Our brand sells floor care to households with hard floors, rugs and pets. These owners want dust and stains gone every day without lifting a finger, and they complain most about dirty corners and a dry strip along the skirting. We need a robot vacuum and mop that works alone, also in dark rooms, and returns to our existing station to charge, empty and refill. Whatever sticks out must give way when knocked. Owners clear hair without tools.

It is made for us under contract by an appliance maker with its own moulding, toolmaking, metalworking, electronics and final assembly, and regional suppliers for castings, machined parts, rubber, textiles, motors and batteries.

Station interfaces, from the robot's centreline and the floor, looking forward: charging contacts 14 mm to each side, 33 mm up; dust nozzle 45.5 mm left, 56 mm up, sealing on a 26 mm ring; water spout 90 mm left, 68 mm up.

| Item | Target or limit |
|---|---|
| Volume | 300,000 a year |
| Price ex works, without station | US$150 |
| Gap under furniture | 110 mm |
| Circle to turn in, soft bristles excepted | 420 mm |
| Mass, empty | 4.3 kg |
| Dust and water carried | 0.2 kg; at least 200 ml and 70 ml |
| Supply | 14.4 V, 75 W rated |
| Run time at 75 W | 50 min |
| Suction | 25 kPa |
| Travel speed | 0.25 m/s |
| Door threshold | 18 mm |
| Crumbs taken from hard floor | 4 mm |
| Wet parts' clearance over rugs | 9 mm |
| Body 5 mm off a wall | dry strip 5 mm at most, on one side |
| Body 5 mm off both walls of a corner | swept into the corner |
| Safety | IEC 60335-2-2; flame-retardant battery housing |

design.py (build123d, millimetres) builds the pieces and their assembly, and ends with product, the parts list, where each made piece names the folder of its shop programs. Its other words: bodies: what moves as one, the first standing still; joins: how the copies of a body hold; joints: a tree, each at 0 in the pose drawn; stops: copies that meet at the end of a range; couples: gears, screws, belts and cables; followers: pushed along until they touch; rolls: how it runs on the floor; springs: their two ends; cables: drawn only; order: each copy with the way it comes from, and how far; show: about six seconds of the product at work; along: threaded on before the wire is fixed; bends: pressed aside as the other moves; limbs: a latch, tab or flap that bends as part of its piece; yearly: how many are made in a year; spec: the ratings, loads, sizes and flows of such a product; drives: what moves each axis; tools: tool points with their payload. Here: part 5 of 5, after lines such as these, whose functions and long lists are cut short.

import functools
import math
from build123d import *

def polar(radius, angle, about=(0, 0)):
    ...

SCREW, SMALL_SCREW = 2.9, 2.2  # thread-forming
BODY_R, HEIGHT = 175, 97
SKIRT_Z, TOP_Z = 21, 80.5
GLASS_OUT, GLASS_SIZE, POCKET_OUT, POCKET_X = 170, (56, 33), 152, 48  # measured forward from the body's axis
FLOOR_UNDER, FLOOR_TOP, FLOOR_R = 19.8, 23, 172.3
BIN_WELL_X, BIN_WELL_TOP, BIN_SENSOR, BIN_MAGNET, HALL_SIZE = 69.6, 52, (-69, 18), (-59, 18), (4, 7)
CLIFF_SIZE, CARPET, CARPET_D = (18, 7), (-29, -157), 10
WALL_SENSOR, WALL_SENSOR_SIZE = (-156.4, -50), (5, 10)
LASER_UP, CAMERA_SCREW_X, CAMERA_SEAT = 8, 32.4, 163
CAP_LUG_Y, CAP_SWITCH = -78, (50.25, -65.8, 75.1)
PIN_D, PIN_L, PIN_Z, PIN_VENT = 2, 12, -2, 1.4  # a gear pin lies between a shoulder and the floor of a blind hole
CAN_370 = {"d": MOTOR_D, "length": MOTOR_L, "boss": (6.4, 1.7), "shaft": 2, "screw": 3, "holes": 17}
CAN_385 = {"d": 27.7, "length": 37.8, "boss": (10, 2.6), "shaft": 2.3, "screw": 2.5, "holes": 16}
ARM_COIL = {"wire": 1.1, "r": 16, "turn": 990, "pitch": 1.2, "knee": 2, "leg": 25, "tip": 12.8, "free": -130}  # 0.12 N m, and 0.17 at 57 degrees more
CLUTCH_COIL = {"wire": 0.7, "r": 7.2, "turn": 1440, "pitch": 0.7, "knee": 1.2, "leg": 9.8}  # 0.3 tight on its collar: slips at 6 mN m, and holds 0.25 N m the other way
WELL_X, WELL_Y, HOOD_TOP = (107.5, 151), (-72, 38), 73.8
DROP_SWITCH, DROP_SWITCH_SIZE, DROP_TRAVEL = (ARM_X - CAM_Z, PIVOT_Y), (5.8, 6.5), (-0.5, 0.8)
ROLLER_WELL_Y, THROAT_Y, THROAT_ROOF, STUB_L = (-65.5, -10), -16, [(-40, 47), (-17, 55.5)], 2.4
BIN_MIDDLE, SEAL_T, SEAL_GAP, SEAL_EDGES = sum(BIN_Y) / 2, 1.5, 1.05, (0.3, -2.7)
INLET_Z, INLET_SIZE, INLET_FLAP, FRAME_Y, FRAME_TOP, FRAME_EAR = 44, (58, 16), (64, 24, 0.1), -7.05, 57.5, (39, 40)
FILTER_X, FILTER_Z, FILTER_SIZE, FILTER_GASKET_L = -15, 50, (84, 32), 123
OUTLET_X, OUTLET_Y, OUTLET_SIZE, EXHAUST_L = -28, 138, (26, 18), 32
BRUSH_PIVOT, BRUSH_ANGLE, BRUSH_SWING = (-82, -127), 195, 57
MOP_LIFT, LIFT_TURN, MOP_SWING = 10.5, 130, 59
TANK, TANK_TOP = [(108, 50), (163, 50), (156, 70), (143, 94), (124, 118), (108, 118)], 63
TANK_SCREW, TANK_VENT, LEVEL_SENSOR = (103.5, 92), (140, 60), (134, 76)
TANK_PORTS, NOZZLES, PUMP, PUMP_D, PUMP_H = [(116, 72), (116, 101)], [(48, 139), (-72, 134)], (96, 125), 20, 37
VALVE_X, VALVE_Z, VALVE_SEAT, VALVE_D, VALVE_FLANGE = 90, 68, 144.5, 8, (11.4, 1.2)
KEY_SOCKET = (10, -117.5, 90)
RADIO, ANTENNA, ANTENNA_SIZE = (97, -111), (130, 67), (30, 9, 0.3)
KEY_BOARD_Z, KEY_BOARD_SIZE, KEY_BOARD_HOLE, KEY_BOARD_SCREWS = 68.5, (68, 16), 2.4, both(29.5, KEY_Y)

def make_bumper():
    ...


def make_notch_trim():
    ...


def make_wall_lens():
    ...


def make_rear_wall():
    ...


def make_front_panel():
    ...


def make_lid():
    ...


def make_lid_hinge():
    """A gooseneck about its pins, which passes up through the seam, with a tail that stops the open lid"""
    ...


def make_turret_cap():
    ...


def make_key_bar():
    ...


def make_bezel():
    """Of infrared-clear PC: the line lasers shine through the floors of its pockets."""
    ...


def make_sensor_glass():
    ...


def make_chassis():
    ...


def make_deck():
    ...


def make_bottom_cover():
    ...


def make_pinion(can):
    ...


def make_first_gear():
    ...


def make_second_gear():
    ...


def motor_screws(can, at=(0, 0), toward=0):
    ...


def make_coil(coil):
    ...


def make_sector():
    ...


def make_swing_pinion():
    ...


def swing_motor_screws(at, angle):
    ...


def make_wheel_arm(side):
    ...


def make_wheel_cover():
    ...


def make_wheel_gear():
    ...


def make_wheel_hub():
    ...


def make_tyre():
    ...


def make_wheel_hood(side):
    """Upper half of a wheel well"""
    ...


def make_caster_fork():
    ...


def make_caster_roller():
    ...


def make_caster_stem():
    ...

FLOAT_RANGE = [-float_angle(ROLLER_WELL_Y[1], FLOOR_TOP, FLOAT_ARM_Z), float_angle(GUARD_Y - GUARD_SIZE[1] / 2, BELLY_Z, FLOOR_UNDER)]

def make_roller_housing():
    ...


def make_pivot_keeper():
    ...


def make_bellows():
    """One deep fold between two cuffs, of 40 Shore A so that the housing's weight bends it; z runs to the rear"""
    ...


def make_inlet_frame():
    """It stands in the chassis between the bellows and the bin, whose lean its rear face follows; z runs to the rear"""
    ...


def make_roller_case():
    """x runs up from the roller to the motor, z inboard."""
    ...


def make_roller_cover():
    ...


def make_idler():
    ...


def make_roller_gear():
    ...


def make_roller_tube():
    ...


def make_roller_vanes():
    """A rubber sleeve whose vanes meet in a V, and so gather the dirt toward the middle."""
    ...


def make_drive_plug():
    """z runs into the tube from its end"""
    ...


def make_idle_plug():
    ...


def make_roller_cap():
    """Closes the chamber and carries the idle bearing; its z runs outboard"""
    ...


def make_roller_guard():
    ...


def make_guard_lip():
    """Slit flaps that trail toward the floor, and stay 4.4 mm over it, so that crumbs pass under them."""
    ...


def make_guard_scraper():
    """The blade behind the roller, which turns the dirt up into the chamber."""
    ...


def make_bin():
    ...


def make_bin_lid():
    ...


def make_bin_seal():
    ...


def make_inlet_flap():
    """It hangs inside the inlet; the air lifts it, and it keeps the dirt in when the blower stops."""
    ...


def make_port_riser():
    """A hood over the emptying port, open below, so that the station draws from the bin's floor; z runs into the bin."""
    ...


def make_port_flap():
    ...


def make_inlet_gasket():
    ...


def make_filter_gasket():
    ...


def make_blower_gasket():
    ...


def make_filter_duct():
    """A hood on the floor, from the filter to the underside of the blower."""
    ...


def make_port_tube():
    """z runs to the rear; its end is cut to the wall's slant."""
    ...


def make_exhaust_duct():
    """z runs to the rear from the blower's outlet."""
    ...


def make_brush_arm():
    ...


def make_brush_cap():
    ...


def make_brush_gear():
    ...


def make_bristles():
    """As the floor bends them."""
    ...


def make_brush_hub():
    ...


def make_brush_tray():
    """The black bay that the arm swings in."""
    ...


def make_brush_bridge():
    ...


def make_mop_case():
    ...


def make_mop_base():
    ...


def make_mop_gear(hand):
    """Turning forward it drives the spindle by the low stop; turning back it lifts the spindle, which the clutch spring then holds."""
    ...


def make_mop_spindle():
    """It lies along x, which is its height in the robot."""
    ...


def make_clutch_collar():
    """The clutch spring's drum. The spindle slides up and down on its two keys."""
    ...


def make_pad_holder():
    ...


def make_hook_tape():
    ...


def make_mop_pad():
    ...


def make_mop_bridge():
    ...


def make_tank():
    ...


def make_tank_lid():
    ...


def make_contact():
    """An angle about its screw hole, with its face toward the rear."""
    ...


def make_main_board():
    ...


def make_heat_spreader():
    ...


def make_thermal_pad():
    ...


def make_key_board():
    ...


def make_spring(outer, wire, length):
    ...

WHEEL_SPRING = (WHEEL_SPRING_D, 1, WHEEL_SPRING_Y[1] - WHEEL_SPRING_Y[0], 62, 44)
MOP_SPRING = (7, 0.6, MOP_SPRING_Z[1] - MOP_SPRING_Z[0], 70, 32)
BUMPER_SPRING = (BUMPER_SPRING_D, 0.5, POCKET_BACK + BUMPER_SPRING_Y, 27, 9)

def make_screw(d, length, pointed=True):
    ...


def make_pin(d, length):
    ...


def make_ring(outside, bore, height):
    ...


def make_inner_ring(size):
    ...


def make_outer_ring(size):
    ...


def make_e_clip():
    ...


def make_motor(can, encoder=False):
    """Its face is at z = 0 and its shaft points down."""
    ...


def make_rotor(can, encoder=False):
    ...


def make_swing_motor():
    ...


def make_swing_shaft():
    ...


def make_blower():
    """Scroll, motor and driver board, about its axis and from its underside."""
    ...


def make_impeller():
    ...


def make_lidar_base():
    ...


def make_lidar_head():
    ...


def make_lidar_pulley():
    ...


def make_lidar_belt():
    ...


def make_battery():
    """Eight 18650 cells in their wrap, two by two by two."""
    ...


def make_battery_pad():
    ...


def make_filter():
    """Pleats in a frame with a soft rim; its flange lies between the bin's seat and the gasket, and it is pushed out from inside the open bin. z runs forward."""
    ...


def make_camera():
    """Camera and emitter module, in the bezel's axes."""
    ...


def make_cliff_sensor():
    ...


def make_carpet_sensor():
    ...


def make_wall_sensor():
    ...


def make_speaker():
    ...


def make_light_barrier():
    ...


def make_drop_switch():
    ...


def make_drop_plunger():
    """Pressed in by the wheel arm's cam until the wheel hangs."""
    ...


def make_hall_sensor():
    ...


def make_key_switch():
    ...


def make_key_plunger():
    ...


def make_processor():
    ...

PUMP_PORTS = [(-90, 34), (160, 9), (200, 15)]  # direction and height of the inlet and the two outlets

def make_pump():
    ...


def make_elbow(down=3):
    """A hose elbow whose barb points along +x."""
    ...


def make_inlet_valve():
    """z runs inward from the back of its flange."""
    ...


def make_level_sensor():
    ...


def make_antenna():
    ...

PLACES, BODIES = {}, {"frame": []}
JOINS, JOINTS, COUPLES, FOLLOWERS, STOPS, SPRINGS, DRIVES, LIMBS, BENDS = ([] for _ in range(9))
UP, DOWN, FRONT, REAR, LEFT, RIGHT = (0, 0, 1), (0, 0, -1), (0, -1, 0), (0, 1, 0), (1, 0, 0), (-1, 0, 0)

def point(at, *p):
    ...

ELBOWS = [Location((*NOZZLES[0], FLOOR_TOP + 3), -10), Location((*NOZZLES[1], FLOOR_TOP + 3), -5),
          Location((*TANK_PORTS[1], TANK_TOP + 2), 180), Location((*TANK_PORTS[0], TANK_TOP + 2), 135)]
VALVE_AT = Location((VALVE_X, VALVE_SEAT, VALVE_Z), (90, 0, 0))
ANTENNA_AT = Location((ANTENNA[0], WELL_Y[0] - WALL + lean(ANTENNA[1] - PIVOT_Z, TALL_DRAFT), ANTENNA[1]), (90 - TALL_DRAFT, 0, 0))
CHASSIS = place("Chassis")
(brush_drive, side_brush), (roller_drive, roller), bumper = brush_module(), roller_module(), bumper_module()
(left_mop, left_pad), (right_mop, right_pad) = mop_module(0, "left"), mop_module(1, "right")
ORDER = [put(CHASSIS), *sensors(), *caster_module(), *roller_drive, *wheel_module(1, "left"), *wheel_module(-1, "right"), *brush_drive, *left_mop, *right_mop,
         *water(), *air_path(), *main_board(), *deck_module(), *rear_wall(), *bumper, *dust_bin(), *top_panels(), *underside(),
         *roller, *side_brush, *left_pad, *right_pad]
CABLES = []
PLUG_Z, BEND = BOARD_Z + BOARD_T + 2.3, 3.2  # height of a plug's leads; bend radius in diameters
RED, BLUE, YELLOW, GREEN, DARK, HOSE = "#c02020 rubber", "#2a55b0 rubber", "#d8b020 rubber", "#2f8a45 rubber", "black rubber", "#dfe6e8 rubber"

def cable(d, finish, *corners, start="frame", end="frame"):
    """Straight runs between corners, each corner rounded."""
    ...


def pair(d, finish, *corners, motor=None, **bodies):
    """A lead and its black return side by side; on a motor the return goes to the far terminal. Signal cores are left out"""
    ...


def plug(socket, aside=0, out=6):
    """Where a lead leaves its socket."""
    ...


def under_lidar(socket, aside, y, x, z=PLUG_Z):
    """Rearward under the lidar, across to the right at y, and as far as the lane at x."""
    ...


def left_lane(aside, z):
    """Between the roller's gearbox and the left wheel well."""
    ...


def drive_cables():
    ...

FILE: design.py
def sensor_cables():
    behind = WELL_Y[1] + 4.6
    for k, ends in enumerate(([(-154.5, behind, 56.5)], [(-157, behind, 66), (-157, -30, 66), (-157, WALL_SENSOR[1] + 5, 62)],
                              [(-158.5, behind, 64), (-158.5, -32, 64), (-158.5, -32, SKIRT_Z + 6)])):  # speaker, wall sensor, cliff sensor
        x = -88 + 2 * k
        pair(0.8, (BLUE, YELLOW, GREEN)[k], *under_lidar("right side", 2.5 * k - 4, -36 + 2 * k, x, 58.8), (x, behind, ends[0][2]), *ends)
    pair(0.8, YELLOW, *under_lidar("right side", 3.5, -29, -82, 58.8), (-75, 0, 46), (-75, BIN_SENSOR[1], 46), (*BIN_SENSOR, 36), (*BIN_SENSOR, FLOOR_TOP + 5))
    pair(0.8, GREEN, *left_lane(6, 63), (103.4, 45, 63), (157.5, 45, 63), (157.5, -32, 63), (157.5, -32, SKIRT_Z + 6))
    pair(0.7, YELLOW, *left_lane(8, 70.5), (103.4, 52, 70.5), (LEVEL_SENSOR[0] - 7, LEVEL_SENSOR[1], TANK_TOP + 4))
    for side, socket in ((1, "left front"), (-1, "right front")):
        pair(0.7, GREEN, *plug(socket, 0.8 * side), (side * 40.2, -140, 27.5), (side * 40.2, -149, 27.5), (side * 50, -153, 27.5))  # cliff sensor
        pair(0.7, YELLOW, *plug(socket, -1.4 * side, 7), (side * 42.65, -141, 35))  # bumper barrier
        loop = [(side * x, -137.4, z) for x, z in ((8, PLUG_Z), (8, 68.5), (POCKET_X, 68.5))]
        pair(0.7, RED, *plug(socket, -4 * side, 3.4), *loop, (side * POCKET_X, -143.5, 62), end="bumper")  # line laser, with 80 mm to spare
    pair(0.7, BLUE, *plug("right front", -2.4, 4), (-39.4, -138, 29), (-40.2, -149, 29), (CARPET[0], CARPET[1] + 2, 28.5))
    folds = [(0, -138 - 3 * (k // 2), z) for k, z in enumerate((PLUG_Z - 1.2, 71, 71, 51, 51, 71, 71, 51, 51, 58))]
    cable(0.3, "#c8872a plastic", (0, -134, PLUG_Z - 1.2), *folds, (0, 4 - CAMERA_SEAT, 58), end="bumper")  # camera flex, 100 mm long
    # The leads of the keys and of the turret's switch have loops too, and share one plug
    pair(0.9, GREEN, (*KEY_SOCKET[:2], KEY_BOARD_Z - 2.2), (KEY_SOCKET[0], -104.5, 66.3), (-38, -104.5, 69.5), (-38, -98, 69.5), (24, -98, 69.5), *plug("keys", -1, 10)[::-1])
    x, y, z = CAP_SWITCH
    pair(0.7, YELLOW, (x, y - 2, z - DROP_SWITCH_SIZE[0] / 2), (x + 0.1, y - 2, 67.5), (x, -88, 67.5), (92, -88, 67.5), (92, -96, 67.5), (36, -96, 67.5), *plug("keys", 3, 7)[::-1])
    cable(1.1, DARK, (RADIO[0] + 6, RADIO[1] + 4, PLUG_Z), (114, -100, 66), (127, -94, 68), (127, -82, 68), point(ANTENNA_AT, 0, 0, ANTENNA_SIZE[2]))


def hoses():
    barb = lambda k, out=7: point(ELBOWS[k], out, 0, 3)
    port = lambda k, out=4: (*polar(PUMP_D / 2 + out, PUMP_PORTS[k][0], PUMP), FLOOR_TOP + PUMP_PORTS[k][1])
    cable(4, HOSE, point(VALVE_AT, 0, 0, 10), point(VALVE_AT, 0, 0, 20), (80, 113, VALVE_Z), barb(2, 26), barb(2))
    cable(4, HOSE, barb(3), barb(3, 27), port(0, 9), port(0))
    cable(4, HOSE, port(1), port(1, 10), barb(0, 13), barb(0))
    cable(4, HOSE, port(2), port(2, 9.6), (40, 137.5, 35.5), (-30, 137.5, 33), barb(1, 20), barb(1))


drive_cables()
sensor_cables()
hoses()
if __name__ == "__main__":
    def copies(name, piece):
        return [at * piece for at in PLACES[name]]

    assembly = Compound(children=[
        *copies("Bumper", make_bumper()),  # Bumper
        *copies("Notch trim", make_notch_trim()),  # Notch trim
        *copies("Wall lens", make_wall_lens()),  # Wall lens
        *copies("Rear wall", make_rear_wall()),  # Rear wall
        *copies("Front panel", make_front_panel()),  # Front panel
        *copies("Lid", make_lid()),  # Lid
        *copies("Lid hinge", make_lid_hinge()),  # Lid hinge
        *copies("Turret cap", make_turret_cap()),  # Turret cap
        *copies("Key bar", make_key_bar()),  # Key bar
        *copies("Bezel", make_bezel()),  # Bezel
        *copies("Sensor glass", make_sensor_glass()),  # Sensor glass
        *copies("Chassis", make_chassis()),  # Chassis
        *copies("Deck", make_deck()),  # Deck
        *copies("Bottom cover", make_bottom_cover()),  # Bottom cover
        *copies("Roller pinion", make_pinion(CAN_385)),  # Roller pinion
        *copies("Pinion", make_pinion(CAN_370)),  # Pinion
        *copies("First gear", make_first_gear()),  # First gear
        *copies("Second gear", make_second_gear()),  # Second gear
        *copies("Swing sector", make_sector()),  # Swing sector
        *copies("Swing pinion", make_swing_pinion()),  # Swing pinion
        *copies("Arm spring", make_coil(ARM_COIL)),  # Arm spring
        *copies("Wheel arm left", make_wheel_arm(1)),  # Wheel arm left
        *copies("Wheel arm right", make_wheel_arm(-1)),  # Wheel arm right
        *copies("Wheel gear cover", make_wheel_cover()),  # Wheel gear cover
        *copies("Wheel gear", make_wheel_gear()),  # Wheel gear
        *copies("Wheel hub", make_wheel_hub()),  # Wheel hub
        *copies("Tyre", make_tyre()),  # Tyre
        *copies("Wheel hood left", make_wheel_hood(1)),  # Wheel hood left
        *copies("Wheel hood right", make_wheel_hood(-1)),  # Wheel hood right
        *copies("Wheel spring", make_spring(*WHEEL_SPRING[:3])),  # Wheel spring
        *copies("Caster fork", make_caster_fork()),  # Caster fork
        *copies("Caster roller", make_caster_roller()),  # Caster roller
        *copies("Caster stem", make_caster_stem()),  # Caster stem
        *copies("Roller housing", make_roller_housing()),  # Roller housing
        *copies("Pivot keeper", make_pivot_keeper()),  # Pivot keeper
        *copies("Inlet bellows", make_bellows()),  # Inlet bellows
        *copies("Inlet frame", make_inlet_frame()),  # Inlet frame
        *copies("Roller gear case", make_roller_case()),  # Roller gear case
        *copies("Roller gear cover", make_roller_cover()),  # Roller gear cover
        *copies("Idler", make_idler()),  # Idler
        *copies("Roller gear", make_roller_gear()),  # Roller gear
        *copies("Roller tube", make_roller_tube()),  # Roller tube
        *copies("Roller vanes", make_roller_vanes()),  # Roller vanes
        *copies("Roller drive plug", make_drive_plug()),  # Roller drive plug
        *copies("Roller idle plug", make_idle_plug()),  # Roller idle plug
        *copies("Roller end cap", make_roller_cap()),  # Roller end cap
        *copies("Roller guard", make_roller_guard()),  # Roller guard
        *copies("Guard lip", make_guard_lip()),  # Guard lip
        *copies("Guard scraper", make_guard_scraper()),  # Guard scraper
        *copies("Dust bin", make_bin()),  # Dust bin
        *copies("Bin lid", make_bin_lid()),  # Bin lid
        *copies("Bin seal", make_bin_seal()),  # Bin seal
        *copies("Inlet flap", make_inlet_flap()),  # Inlet flap
        *copies("Port riser", make_port_riser()),  # Port riser
        *copies("Port flap", make_port_flap()),  # Port flap
        *copies("Inlet gasket", make_inlet_gasket()),  # Inlet gasket
        *copies("Filter gasket", make_filter_gasket()),  # Filter gasket
        *copies("Blower gasket", make_blower_gasket()),  # Blower gasket
        *copies("Filter duct", make_filter_duct()),  # Filter duct
        *copies("Emptying tube", make_port_tube()),  # Emptying tube
        *copies("Exhaust duct", make_exhaust_duct()),  # Exhaust duct
        *copies("Brush tray", make_brush_tray()),  # Brush tray
        *copies("Brush bridge", make_brush_bridge()),  # Brush bridge
        *copies("Brush arm", make_brush_arm()),  # Brush arm
        *copies("Brush arm cap", make_brush_cap()),  # Brush arm cap
        *copies("Brush gear", make_brush_gear()),  # Brush gear
        *copies("Brush hub", make_brush_hub()),  # Brush hub
        *copies("Mop gear case", make_mop_case()),  # Mop gear case
        *copies("Mop gear base", make_mop_base()),  # Mop gear base
        *copies("Mop gear left", make_mop_gear(1)),  # Mop gear left
        *copies("Mop gear right", make_mop_gear(-1)),  # Mop gear right
        *copies("Mop spindle", make_mop_spindle()),  # Mop spindle
        *copies("Clutch collar", make_clutch_collar()),  # Clutch collar
        *copies("Clutch spring", make_coil(CLUTCH_COIL)),  # Clutch spring
        *copies("Mop spring", make_spring(*MOP_SPRING[:3])),  # Mop spring
        *copies("Mop bridge", make_mop_bridge()),  # Mop bridge
        *copies("Pad holder", make_pad_holder()),  # Pad holder
        *copies("Hook tape", make_hook_tape()),  # Hook tape
        *copies("Mop pad", make_mop_pad()),  # Mop pad
        *copies("Water tank", make_tank()),  # Water tank
        *copies("Tank lid", make_tank_lid()),  # Tank lid
        *copies("Charging contact", make_contact()),  # Charging contact
        *copies("Bumper spring", make_spring(*BUMPER_SPRING[:3])),  # Bumper spring
        *copies("Battery pad", make_battery_pad()),  # Battery pad
        *copies("Main board", make_main_board()),  # Main board
        *copies("Key board", make_key_board()),  # Key board
        *copies("Heat spreader", make_heat_spreader()),  # Heat spreader
        *copies("Screw", make_screw(SCREW, 9.5)),  # Screw
        *copies("Long screw", make_screw(SCREW, 13)),  # Long screw
        *copies("Small screw", make_screw(SMALL_SCREW, 6.5)),  # Small screw
        *copies("Motor screw", make_screw(3, 4, False)),  # Motor screw
        *copies("Roller motor screw", make_screw(2.5, 5, False)),  # Roller motor screw
        *copies("Gearmotor screw", make_screw(1.6, 3, False)),  # Gearmotor screw
        *copies("Gear pin", make_pin(PIN_D, PIN_L)),  # Gear pin
        *copies("Caster pin", make_pin(3, 30)),  # Caster pin
        *copies("Roller pin", make_pin(3, 12)),  # Roller pin
        *copies("Holder pin", make_pin(4, 6)),  # Holder pin
        *copies("E-clip", make_e_clip()),  # E-clip
        *copies("Hinge pin", make_pin(PIN_D, PIN_L)),  # Hinge pin
        *copies("Washer", make_ring(6, 2.7, 0.5)),  # Washer
        *copies("Lid magnet", make_ring(6, 0, 3)),  # Lid magnet
        *copies("Holder magnet", make_ring(6, 0, 3)),  # Holder magnet
        *copies("Sensor magnet", make_ring(4, 0, 2)),  # Sensor magnet
        *copies("Bearing 683 inner ring", make_inner_ring("683")),  # Bearing 683 inner ring
        *copies("Bearing 683 outer ring", make_outer_ring("683")),  # Bearing 683 outer ring
        *copies("Bearing 688 inner ring", make_inner_ring("688")),  # Bearing 688 inner ring
        *copies("Bearing 688 outer ring", make_outer_ring("688")),  # Bearing 688 outer ring
        *copies("Bearing 6800 inner ring", make_inner_ring("6800")),  # Bearing 6800 inner ring
        *copies("Bearing 6800 outer ring", make_outer_ring("6800")),  # Bearing 6800 outer ring
        *copies("Bearing 6802 inner ring", make_inner_ring("6802")),  # Bearing 6802 inner ring
        *copies("Bearing 6802 outer ring", make_outer_ring("6802")),  # Bearing 6802 outer ring
        *copies("Thermal pad", make_thermal_pad()),  # Thermal pad
        *copies("Spacer", make_ring(6, 3.2, 2.2)),  # Spacer
        *copies("Wheel motor", make_motor(CAN_370, encoder=True)),  # Wheel motor
        *copies("Wheel rotor", make_rotor(CAN_370, encoder=True)),  # Wheel rotor
        *copies("Spin motor", make_motor(CAN_370)),  # Spin motor
        *copies("Spin rotor", make_rotor(CAN_370)),  # Spin rotor
        *copies("Roller motor", make_motor(CAN_385)),  # Roller motor
        *copies("Roller rotor", make_rotor(CAN_385)),  # Roller rotor
        *copies("Swing motor", make_swing_motor()),  # Swing motor
        *copies("Swing motor shaft", make_swing_shaft()),  # Swing motor shaft
        *copies("Blower", make_blower()),  # Blower
        *copies("Impeller", make_impeller()),  # Impeller
        *copies("Lidar base", make_lidar_base()),  # Lidar base
        *copies("Lidar head", make_lidar_head()),  # Lidar head
        *copies("Lidar pulley", make_lidar_pulley()),  # Lidar pulley
        *copies("Lidar belt", make_lidar_belt()),  # Lidar belt
        *copies("Battery", make_battery()),  # Battery
        *copies("Filter", make_filter()),  # Filter
        *copies("Pump", make_pump()),  # Pump
        *copies("Hose elbow", make_elbow()),  # Hose elbow
        *copies("Dip elbow", make_elbow(38.5)),  # Dip elbow
        *copies("Vent membrane", make_ring(8, 0, 0.2)),  # Vent membrane
        *copies("Inlet valve", make_inlet_valve()),  # Inlet valve
        *copies("Camera", make_camera()),  # Camera
        *copies("Line laser", make_ring(6, 0, 10)),  # Line laser
        *copies("Cliff sensor", make_cliff_sensor()),  # Cliff sensor
        *copies("Carpet sensor", make_carpet_sensor()),  # Carpet sensor
        *copies("Wall sensor", make_wall_sensor()),  # Wall sensor
        *copies("Light barrier", make_light_barrier()),  # Light barrier
        *copies("Drop switch", make_drop_switch()),  # Drop switch
        *copies("Drop plunger", make_drop_plunger()),  # Drop plunger
        *copies("Turret switch", make_drop_switch()),  # Turret switch
        *copies("Turret plunger", make_drop_plunger()),  # Turret plunger
        *copies("Level sensor", make_level_sensor()),  # Level sensor
        *copies("Antenna", make_antenna()),  # Antenna
        *copies("Hall sensor", make_hall_sensor()),  # Hall sensor
        *copies("Speaker", make_speaker()),  # Speaker
        *copies("Key switch", make_key_switch()),  # Key switch
        *copies("Key plunger", make_key_plunger()),  # Key plunger
        *copies("Processor", make_processor()),  # Processor
        *copies("Bristles", make_bristles()),  # Bristles
    ])

WHITE, GREY, CHARCOAL, BLACK = "#f4f4f4 plastic", "#a9abad plastic", "#2b2b2d plastic", "#121213 plastic"
NATURAL, FOAM = "#ebe7da plastic", "#303030 foam"
WHEEL_MOTOR = "DC motor 370, 14.4 V 4 W, 4600 rpm, knurled shaft, with Hall encoder"
SPIN_MOTOR = "DC motor 370, 14.4 V 5 W, 8000 rpm, knurled shaft"
ROLLER_MOTOR = "DC motor 385, 14.4 V 12 W, 6700 rpm, knurled shaft"
SWING_MOTOR = "N20 DC motor with 298:1 gearbox, 12 V 0.6 W"
BLOWER_UNIT = "brushless blower motor with impeller and driver, 14.4 V 50 W, 25 kPa"
LIDAR_UNIT = "360 degree lidar unit with belt motor, 5 V 2 W"
GEARMOTOR_THREADS = [{"male": False, "d": 1.6, "pitch": 0.35, "from": [x, y, 0], "to": [x, y, 2]} for x, y in swing_motor_screws((0, 0), 0)]


def motor_threads(can, pitch):
    return [{"male": False, "d": can["screw"], "pitch": pitch, "from": [x, y, 0], "to": [x, y, 3]} for x, y in motor_screws(can)]


def made(folder, material, finish, **more):
    return {"folder": folder, "material": material, "finish": finish, **more}


def bought(name, finish, material, grams, **more):
    return {"bought": name, "finish": finish, "material": material, "grams": grams, **more}


product = {
    "name": "Robot vacuum and mop",
    "yearly": 300000,
    "pieces": {
        "Bumper": made("bumper", "PC-ABS", WHITE),
        "Notch trim": made("notch_trim", "PC-ABS", WHITE),
        "Wall lens": made("wall_lens", "PC", BLACK),
        "Rear wall": made("rear_wall", "PC-ABS", WHITE),
        "Front panel": made("front_panel", "ABS", WHITE),
        "Lid": made("lid", "ABS", WHITE),
        "Lid hinge": made("lid_hinge", "PC", WHITE),
        "Turret cap": made("turret_cap", "PC-ABS", WHITE),
        "Key bar": made("key_bar", "PC", WHITE, flexible=True),
        "Bezel": made("bezel", "PC", CHARCOAL),
        "Sensor glass": made("sensor_glass", "PC", BLACK),
        "Chassis": made("chassis", "PC-ABS V0", WHITE),
        "Deck": made("deck", "ABS", WHITE),
        "Bottom cover": made("bottom_cover", "PC-ABS V0", WHITE),
        "Roller pinion": made("roller_pinion", "brass C360", "brass"),
        "Pinion": made("pinion", "brass C360", "brass"),
        "First gear": made("first_gear", "acetal (POM)", NATURAL),
        "Second gear": made("second_gear", "PA6", NATURAL),
        "Swing sector": made("swing_sector", "PA6", CHARCOAL),
        "Swing pinion": made("swing_pinion", "acetal (POM)", NATURAL),
        "Arm spring": made("arm_spring", "spring steel", "steel"),
        "Wheel arm left": made("wheel_arm_left", "PA6-GF30", GREY),
        "Wheel arm right": made("wheel_arm_right", "PA6-GF30", GREY),
        "Wheel gear cover": made("wheel_gear_cover", "PA6-GF30", GREY),
        "Wheel gear": made("wheel_gear", "acetal (POM)", NATURAL),
        "Wheel hub": made("wheel_hub", "PA6", CHARCOAL),
        "Tyre": made("tyre", "TPU", "black rubber"),
        "Wheel hood left": made("wheel_hood_left", "ABS", CHARCOAL),
        "Wheel hood right": made("wheel_hood_right", "ABS", CHARCOAL),
        "Wheel spring": made("wheel_spring", "spring steel", "steel"),
        "Caster fork": made("caster_fork", "PA6", BLACK),
        "Caster roller": made("caster_roller", "acetal (POM)", BLACK),
        "Caster stem": made("caster_stem", "cold-heading steel C10C", "zinc steel"),
        "Roller housing": made("roller_housing", "ABS", GREY),
        "Pivot keeper": made("pivot_keeper", "ABS", GREY),
        "Inlet bellows": made("inlet_bellows", "rubber EPDM", "black rubber"),
        "Inlet frame": made("inlet_frame", "ABS", GREY),
        "Roller gear case": made("roller_gear_case", "PA6-GF30", CHARCOAL),
        "Roller gear cover": made("roller_gear_cover", "PA6-GF30", CHARCOAL),
        "Idler": made("idler", "PA6", NATURAL),
        "Roller gear": made("roller_gear", "acetal (POM)", NATURAL),
        "Roller tube": made("roller_tube", "ABS", CHARCOAL),
        "Roller vanes": made("roller_vanes", "TPE", "#3c4257 rubber"),
        "Roller drive plug": made("roller_drive_plug", "ABS", GREY),
        "Roller idle plug": made("roller_idle_plug", "ABS", GREY),
        "Roller end cap": made("roller_end_cap", "ABS", GREY),
        "Roller guard": made("roller_guard", "ABS", GREY),
        "Guard lip": made("guard_lip", "TPU", "#b9b6a6 rubber"),
        "Guard scraper": made("guard_scraper", "TPU", "#b9b6a6 rubber"),
        "Dust bin": made("dust_bin", "PC", "clear"),
        "Bin lid": made("bin_lid", "PC", "clear"),
        "Bin seal": made("bin_seal", "foam", FOAM),
        "Inlet flap": made("inlet_flap", "PET", "clear", flexible=True),
        "Port riser": made("port_riser", "PC", "clear"),
        "Port flap": made("port_flap", "PET", "clear"),
        "Inlet gasket": made("inlet_gasket", "foam", FOAM),
        "Filter gasket": made("filter_gasket", "foam", FOAM),
        "Blower gasket": made("blower_gasket", "foam", FOAM),
        "Filter duct": made("filter_duct", "PA6-GF30", CHARCOAL),
        "Emptying tube": made("emptying_tube", "ABS", GREY),
        "Exhaust duct": made("exhaust_duct", "PA6-GF30", CHARCOAL),
        "Brush tray": made("brush_tray", "ABS", BLACK),
        "Brush bridge": made("brush_bridge", "PA6-GF30", BLACK),
        "Brush arm": made("brush_arm", "PC-ABS", WHITE),
        "Brush arm cap": made("brush_arm_cap", "PC-ABS", WHITE),
        "Brush gear": made("brush_gear", "acetal (POM)", NATURAL),
        "Brush hub": made("brush_hub", "TPU", "black rubber"),
        "Mop gear case": made("mop_gear_case", "PA6-GF30", GREY),
        "Mop gear base": made("mop_gear_base", "PA6-GF30", GREY),
        "Mop gear left": made("mop_gear_left", "acetal (POM)", NATURAL),
        "Mop gear right": made("mop_gear_right", "acetal (POM)", NATURAL),
        "Mop spindle": made("mop_spindle", "PBT-GF30", CHARCOAL),
        "Clutch collar": made("clutch_collar", "acetal (POM)", NATURAL),
        "Clutch spring": made("clutch_spring", "stainless steel 304", "stainless steel", flexible=True),
        "Mop spring": made("mop_spring", "stainless steel 304", "stainless steel"),
        "Mop bridge": made("mop_bridge", "PA6-GF30", BLACK),
        "Pad holder": made("pad_holder", "ABS", "#d2d2d0 plastic"),
        "Hook tape": made("hook_tape", "fabric", "white fabric"),
        "Mop pad": made("mop_pad", "fabric", "#a8a8a8 fabric"),
        "Water tank": made("water_tank", "ABS", GREY),
        "Tank lid": made("tank_lid", "ABS", GREY),
        "Charging contact": made("charging_contact", "phosphor bronze", "nickel"),
        "Bumper spring": made("bumper_spring", "spring steel", "steel"),
        "Battery pad": made("battery_pad", "foam", FOAM),
        "Main board": made("main_board", "FR4", "green"),
        "Key board": made("key_board", "FR4", "green"),
        "Heat spreader": made("heat_spreader", "aluminium 5052-H32", "aluminium"),
        "Screw": {"bought": "TAPPING 2.9x9.5"},
        "Long screw": {"bought": "TAPPING 2.9x13"},
        "Small screw": {"bought": "TAPPING 2.2x6.5"},
        "Motor screw": {"bought": "ISO7045 M3x4"},
        "Roller motor screw": {"bought": "ISO7045 M2.5x5"},
        "Gearmotor screw": {"bought": "ISO7045 M1.6x3"},
        "Gear pin": {"bought": "ISO2338 2x12"},
        "Caster pin": bought("knurled steel pin 3 x 30", "steel", "steel", 1.7),
        "Roller pin": bought("knurled steel pin 3 x 12", "steel", "steel", 0.7),
        "Holder pin": bought("knurled steel pin 4 x 6", "steel", "steel", 0.6),
        "E-clip": {"bought": "DIN6799 4"},
        "Hinge pin": {"bought": "ISO2338 2x12"},
        "Washer": {"bought": "ISO7089 M2.5"},
        "Lid magnet": {"bought": "MAGNET 6x3"},
        "Holder magnet": {"bought": "MAGNET 6x3"},
        "Sensor magnet": {"bought": "MAGNET 4x2"},
        "Bearing 683 inner ring": {"bought": "BEARING 683"},
        "Bearing 683 outer ring": {"bought": "BEARING 683"},
        "Bearing 688 inner ring": {"bought": "BEARING 688"},
        "Bearing 688 outer ring": {"bought": "BEARING 688"},
        "Bearing 6800 inner ring": {"bought": "BEARING 6800"},
        "Bearing 6800 outer ring": {"bought": "BEARING 6800"},
        "Bearing 6802 inner ring": {"bought": "BEARING 6802"},
        "Bearing 6802 outer ring": {"bought": "BEARING 6802"},
        "Thermal pad": bought("self-adhesive thermal pad 14 x 14 x 1", "#8fa3c0 rubber", "rubber", 0.4),
        "Spacer": bought("nylon spacer 3.2 x 6 x 2.2", NATURAL, "PA6", 0.05),
        "Wheel motor": bought(WHEEL_MOTOR, "steel", "steel", 42, threads=motor_threads(CAN_370, 0.5)),
        "Wheel rotor": bought(WHEEL_MOTOR, "copper", "steel", 20),
        "Spin motor": bought(SPIN_MOTOR, "steel", "steel", 36, threads=motor_threads(CAN_370, 0.5)),
        "Spin rotor": bought(SPIN_MOTOR, "copper", "steel", 17),
        "Roller motor": bought(ROLLER_MOTOR, "steel", "steel", 56, threads=motor_threads(CAN_385, 0.45)),
        "Roller rotor": bought(ROLLER_MOTOR, "copper", "steel", 28),
        "Swing motor": bought(SWING_MOTOR, "steel", "steel", 9, threads=GEARMOTOR_THREADS),
        "Swing motor shaft": bought(SWING_MOTOR, "steel", "steel", 0.6),
        "Blower": bought(BLOWER_UNIT, BLACK, "PBT-GF30", 155),
        "Impeller": bought(BLOWER_UNIT, GREY, "PBT-GF30", 45),
        "Lidar base": bought(LIDAR_UNIT, BLACK, "ABS", 100),
        "Lidar head": bought(LIDAR_UNIT, BLACK, "ABS", 62),
        "Lidar pulley": bought(LIDAR_UNIT, GREY, "acetal (POM)", 8),
        "Lidar belt": bought("square belt 1.2 mm", "black rubber", "rubber", 0.4),
        "Battery": bought("lithium-ion battery pack 4S2P 18650, 14.4 V 5200 mAh, with protection board and thermistor", "#2f66c4 plastic", "steel", 400),
        "Filter": bought("HEPA filter 84 x 32 x 10", "white paper", "paper", 12),
        "Pump": bought("diaphragm water pump 5 V 1 W, two outlets with 5 kPa anti-siphon valves", CHARCOAL, "ABS", 35),
        "Hose elbow": bought("hose elbow 2 mm", NATURAL, "ABS", 0.3),
        "Dip elbow": bought("hose elbow 2 mm with dip tube", NATURAL, "ABS", 0.8),

        "Vent membrane": bought("self-adhesive breather membrane 8 mm", "white fabric", "fabric", 0.02),
        "Inlet valve": bought("flanged water check valve 8 mm", GREY, "ABS", 1),
        "Camera": bought("camera module with infrared emitter, 3.3 V 0.8 W", "#30343c plastic", "ABS", 14),
        "Line laser": bought("infrared line laser module 3.3 V 0.1 W", "brass", "brass", 2),
        "Cliff sensor": bought("infrared cliff sensor 3.3 V", BLACK, "PC", 2),
        "Carpet sensor": bought("ultrasonic carpet sensor 3.3 V", CHARCOAL, "aluminium", 2),
        "Wall sensor": bought("infrared wall distance sensor 3.3 V", BLACK, "PC", 4),
        "Light barrier": bought("slotted light barrier 3.3 V", BLACK, "PC", 1),
        "Drop switch": bought("microswitch 30 V 0.1 A", BLACK, "PBT-GF30", 1),
        "Drop plunger": bought("microswitch 30 V 0.1 A", CHARCOAL, "PBT-GF30", 0.05),
        "Turret switch": bought("microswitch 30 V 0.1 A, 1.5 N", BLACK, "PBT-GF30", 1),
        "Turret plunger": bought("microswitch 30 V 0.1 A, 1.5 N", CHARCOAL, "PBT-GF30", 0.05),
        "Level sensor": bought("self-adhesive capacitive water level sensor 3.3 V", BLACK, "ABS", 1),
        "Antenna": bought("self-adhesive 2.4 GHz antenna with U.FL lead", BLACK, "PET", 0.5),
        "Hall sensor": bought("Hall sensor 3.3 V", BLACK, "PBT-GF30", 0.5),
        "Speaker": bought("boxed speaker 8 ohm 1 W", BLACK, "ABS", 12),
        "Key switch": bought("tactile switch 6 x 6, 2.5 N", BLACK, "PA6", 0.2),
        "Key plunger": bought("tactile switch 6 x 6, 2.5 N", CHARCOAL, "PA6", 0.05),
        "Processor": bought("navigation processor with memory, BGA 14 x 14, 2 W", BLACK, "epoxy", 1),
        "Bristles": bought("nylon bristle bundle", "#6b6b6b plastic", "PA6", 0.4, flexible=True),
    },
    "bodies": BODIES,
    "joins": JOINS,
    "joints": JOINTS,
    "stops": STOPS,
    "couples": COUPLES,
    "followers": FOLLOWERS,
    "limbs": LIMBS,
    "bends": BENDS,
    "springs": SPRINGS,
    "drives": DRIVES,
    # Rails: battery 14.4 V, 5.2 A (8 A fuse F1), charged from the dock's contacts at 1.5 A through D1 and Q3, with 330 ohms across Q3 for a flat pack;
    #   system rail 14.4 V, 0.8 A, from the pack through the power switch Q9 (on by the start/stop key, held by U1) or from the dock through D6;
    #   from it 5 V, 1.2 A by U2 (lidar, pump, speaker) and 3.3 V, 1.6 A by U3 (controller U1, processor U7, radio U10, sensors);
    #   motor rail 14.4 V, 5 A, switched by Q1. The start/stop key and the watchdog U4 each clear the latch U8 without the controller; Q1, and Q11
    #   in the return of the pump and the lidar's motor, then stay off until U1 arms it again.
    # Bridges (DRV8870), their current limits and their sockets: U11, U12 wheel motors, 0.49 A ("left wheel", "right wheel", with encoders and drop switches
    #   to U1); U13 roller, 1.4 A ("roller"); U14 side brush, 0.49 A, and U15 its swing motor, 0.14 A ("brush", with the sector's sensor); U16 left mop,
    #   0.65 A ("left rear"); U17 right mop and U18 its swing motor likewise ("right mop", with the sector's sensor). U9 measures the currents of U13 to U18
    #   and the dock's voltage for U1. The blower has its own driver ("blower": power, PWM, tacho).
    # Low-side switches: Q5 pump ("left rear"), Q6 lidar motor ("lidar", with its data to U7), Q7 and Q8 line lasers ("left front", "right front").
    # Inputs of U1: cliff sensors, bumper barriers and carpet sensor ("left front", "right front", "left rear", "right side"), wall and bin
    #   sensors ("right side", with the speaker from U5), keys and turret switch ("keys"), thermistor ("battery"), and through U9 the tank's level
    #   ("left rear"). Camera to U7 ("camera"). U10 links U7 to the app and the station by Wi-Fi, with the antenna on its own socket. No brakes or fans.
    "cables": CABLES,
    "rolls": {"along": FRONT, "wheels": [["left wheel", "Tyre-1"], ["right wheel", "Tyre-2"], ["caster roller", "Caster roller-1"]]},
    "tools": [{"on": "Dust bin-1", "at": [0, BIN_MIDDLE, FILTER_Z], "payload_kg": 0.2}],
    "order": ORDER,
    "show": [
        {"move": {"roll": 200, "side brush": 720, "roller": -1440, "lidar": 720, "blower": 1440, "left mop": 540, "right mop": -540, "mop swing": MOP_SWING}, "seconds": 2},
        {"move": {"roll": 400, "side brush": 1440, "roller": -2880, "lidar": 1440, "blower": 2880, "left mop": 1080, "right mop": -1080, "mop swing": 0, "brush swing": -BRUSH_SWING}, "seconds": 2},
        {"move": {"roll": 500, "roller": -3600, "lidar": 1800, "blower": 3600, "left mop": 1080 - LIFT_TURN, "right mop": LIFT_TURN - 1080, "left mop lift": LIFT_TURN, "right mop lift": -LIFT_TURN,
                  "roller float": FLOAT_RANGE[1] / 2}, "seconds": 1},
        {"move": {"roll": 600, "side brush": 1800, "roller": -4320, "lidar": 2160, "blower": 4320, "brush swing": 0, "roller float": 0}, "seconds": 1},
    ],
    "spec": {"grams": 3890, "size": [None, None, HEIGHT], "volts": 14.4, "watts": 75,
             "flows": [{"of": "air", "bar": 0.25, "in": [0, THROAT_Y - 10, INLET_Z], "out": [0, BIN_MIDDLE + 6, FILTER_Z], "open": {"inlet flap": 60}, "bore": 12},  # roller to bin
                       {"of": "air", "bar": 0.25, "in": [FILTER_X, 57, FILTER_Z], "out": [OUTLET_X, OUTLET_Y + 20, FILTER_Z], "bore": 5}]},  # filter to exhaust
}
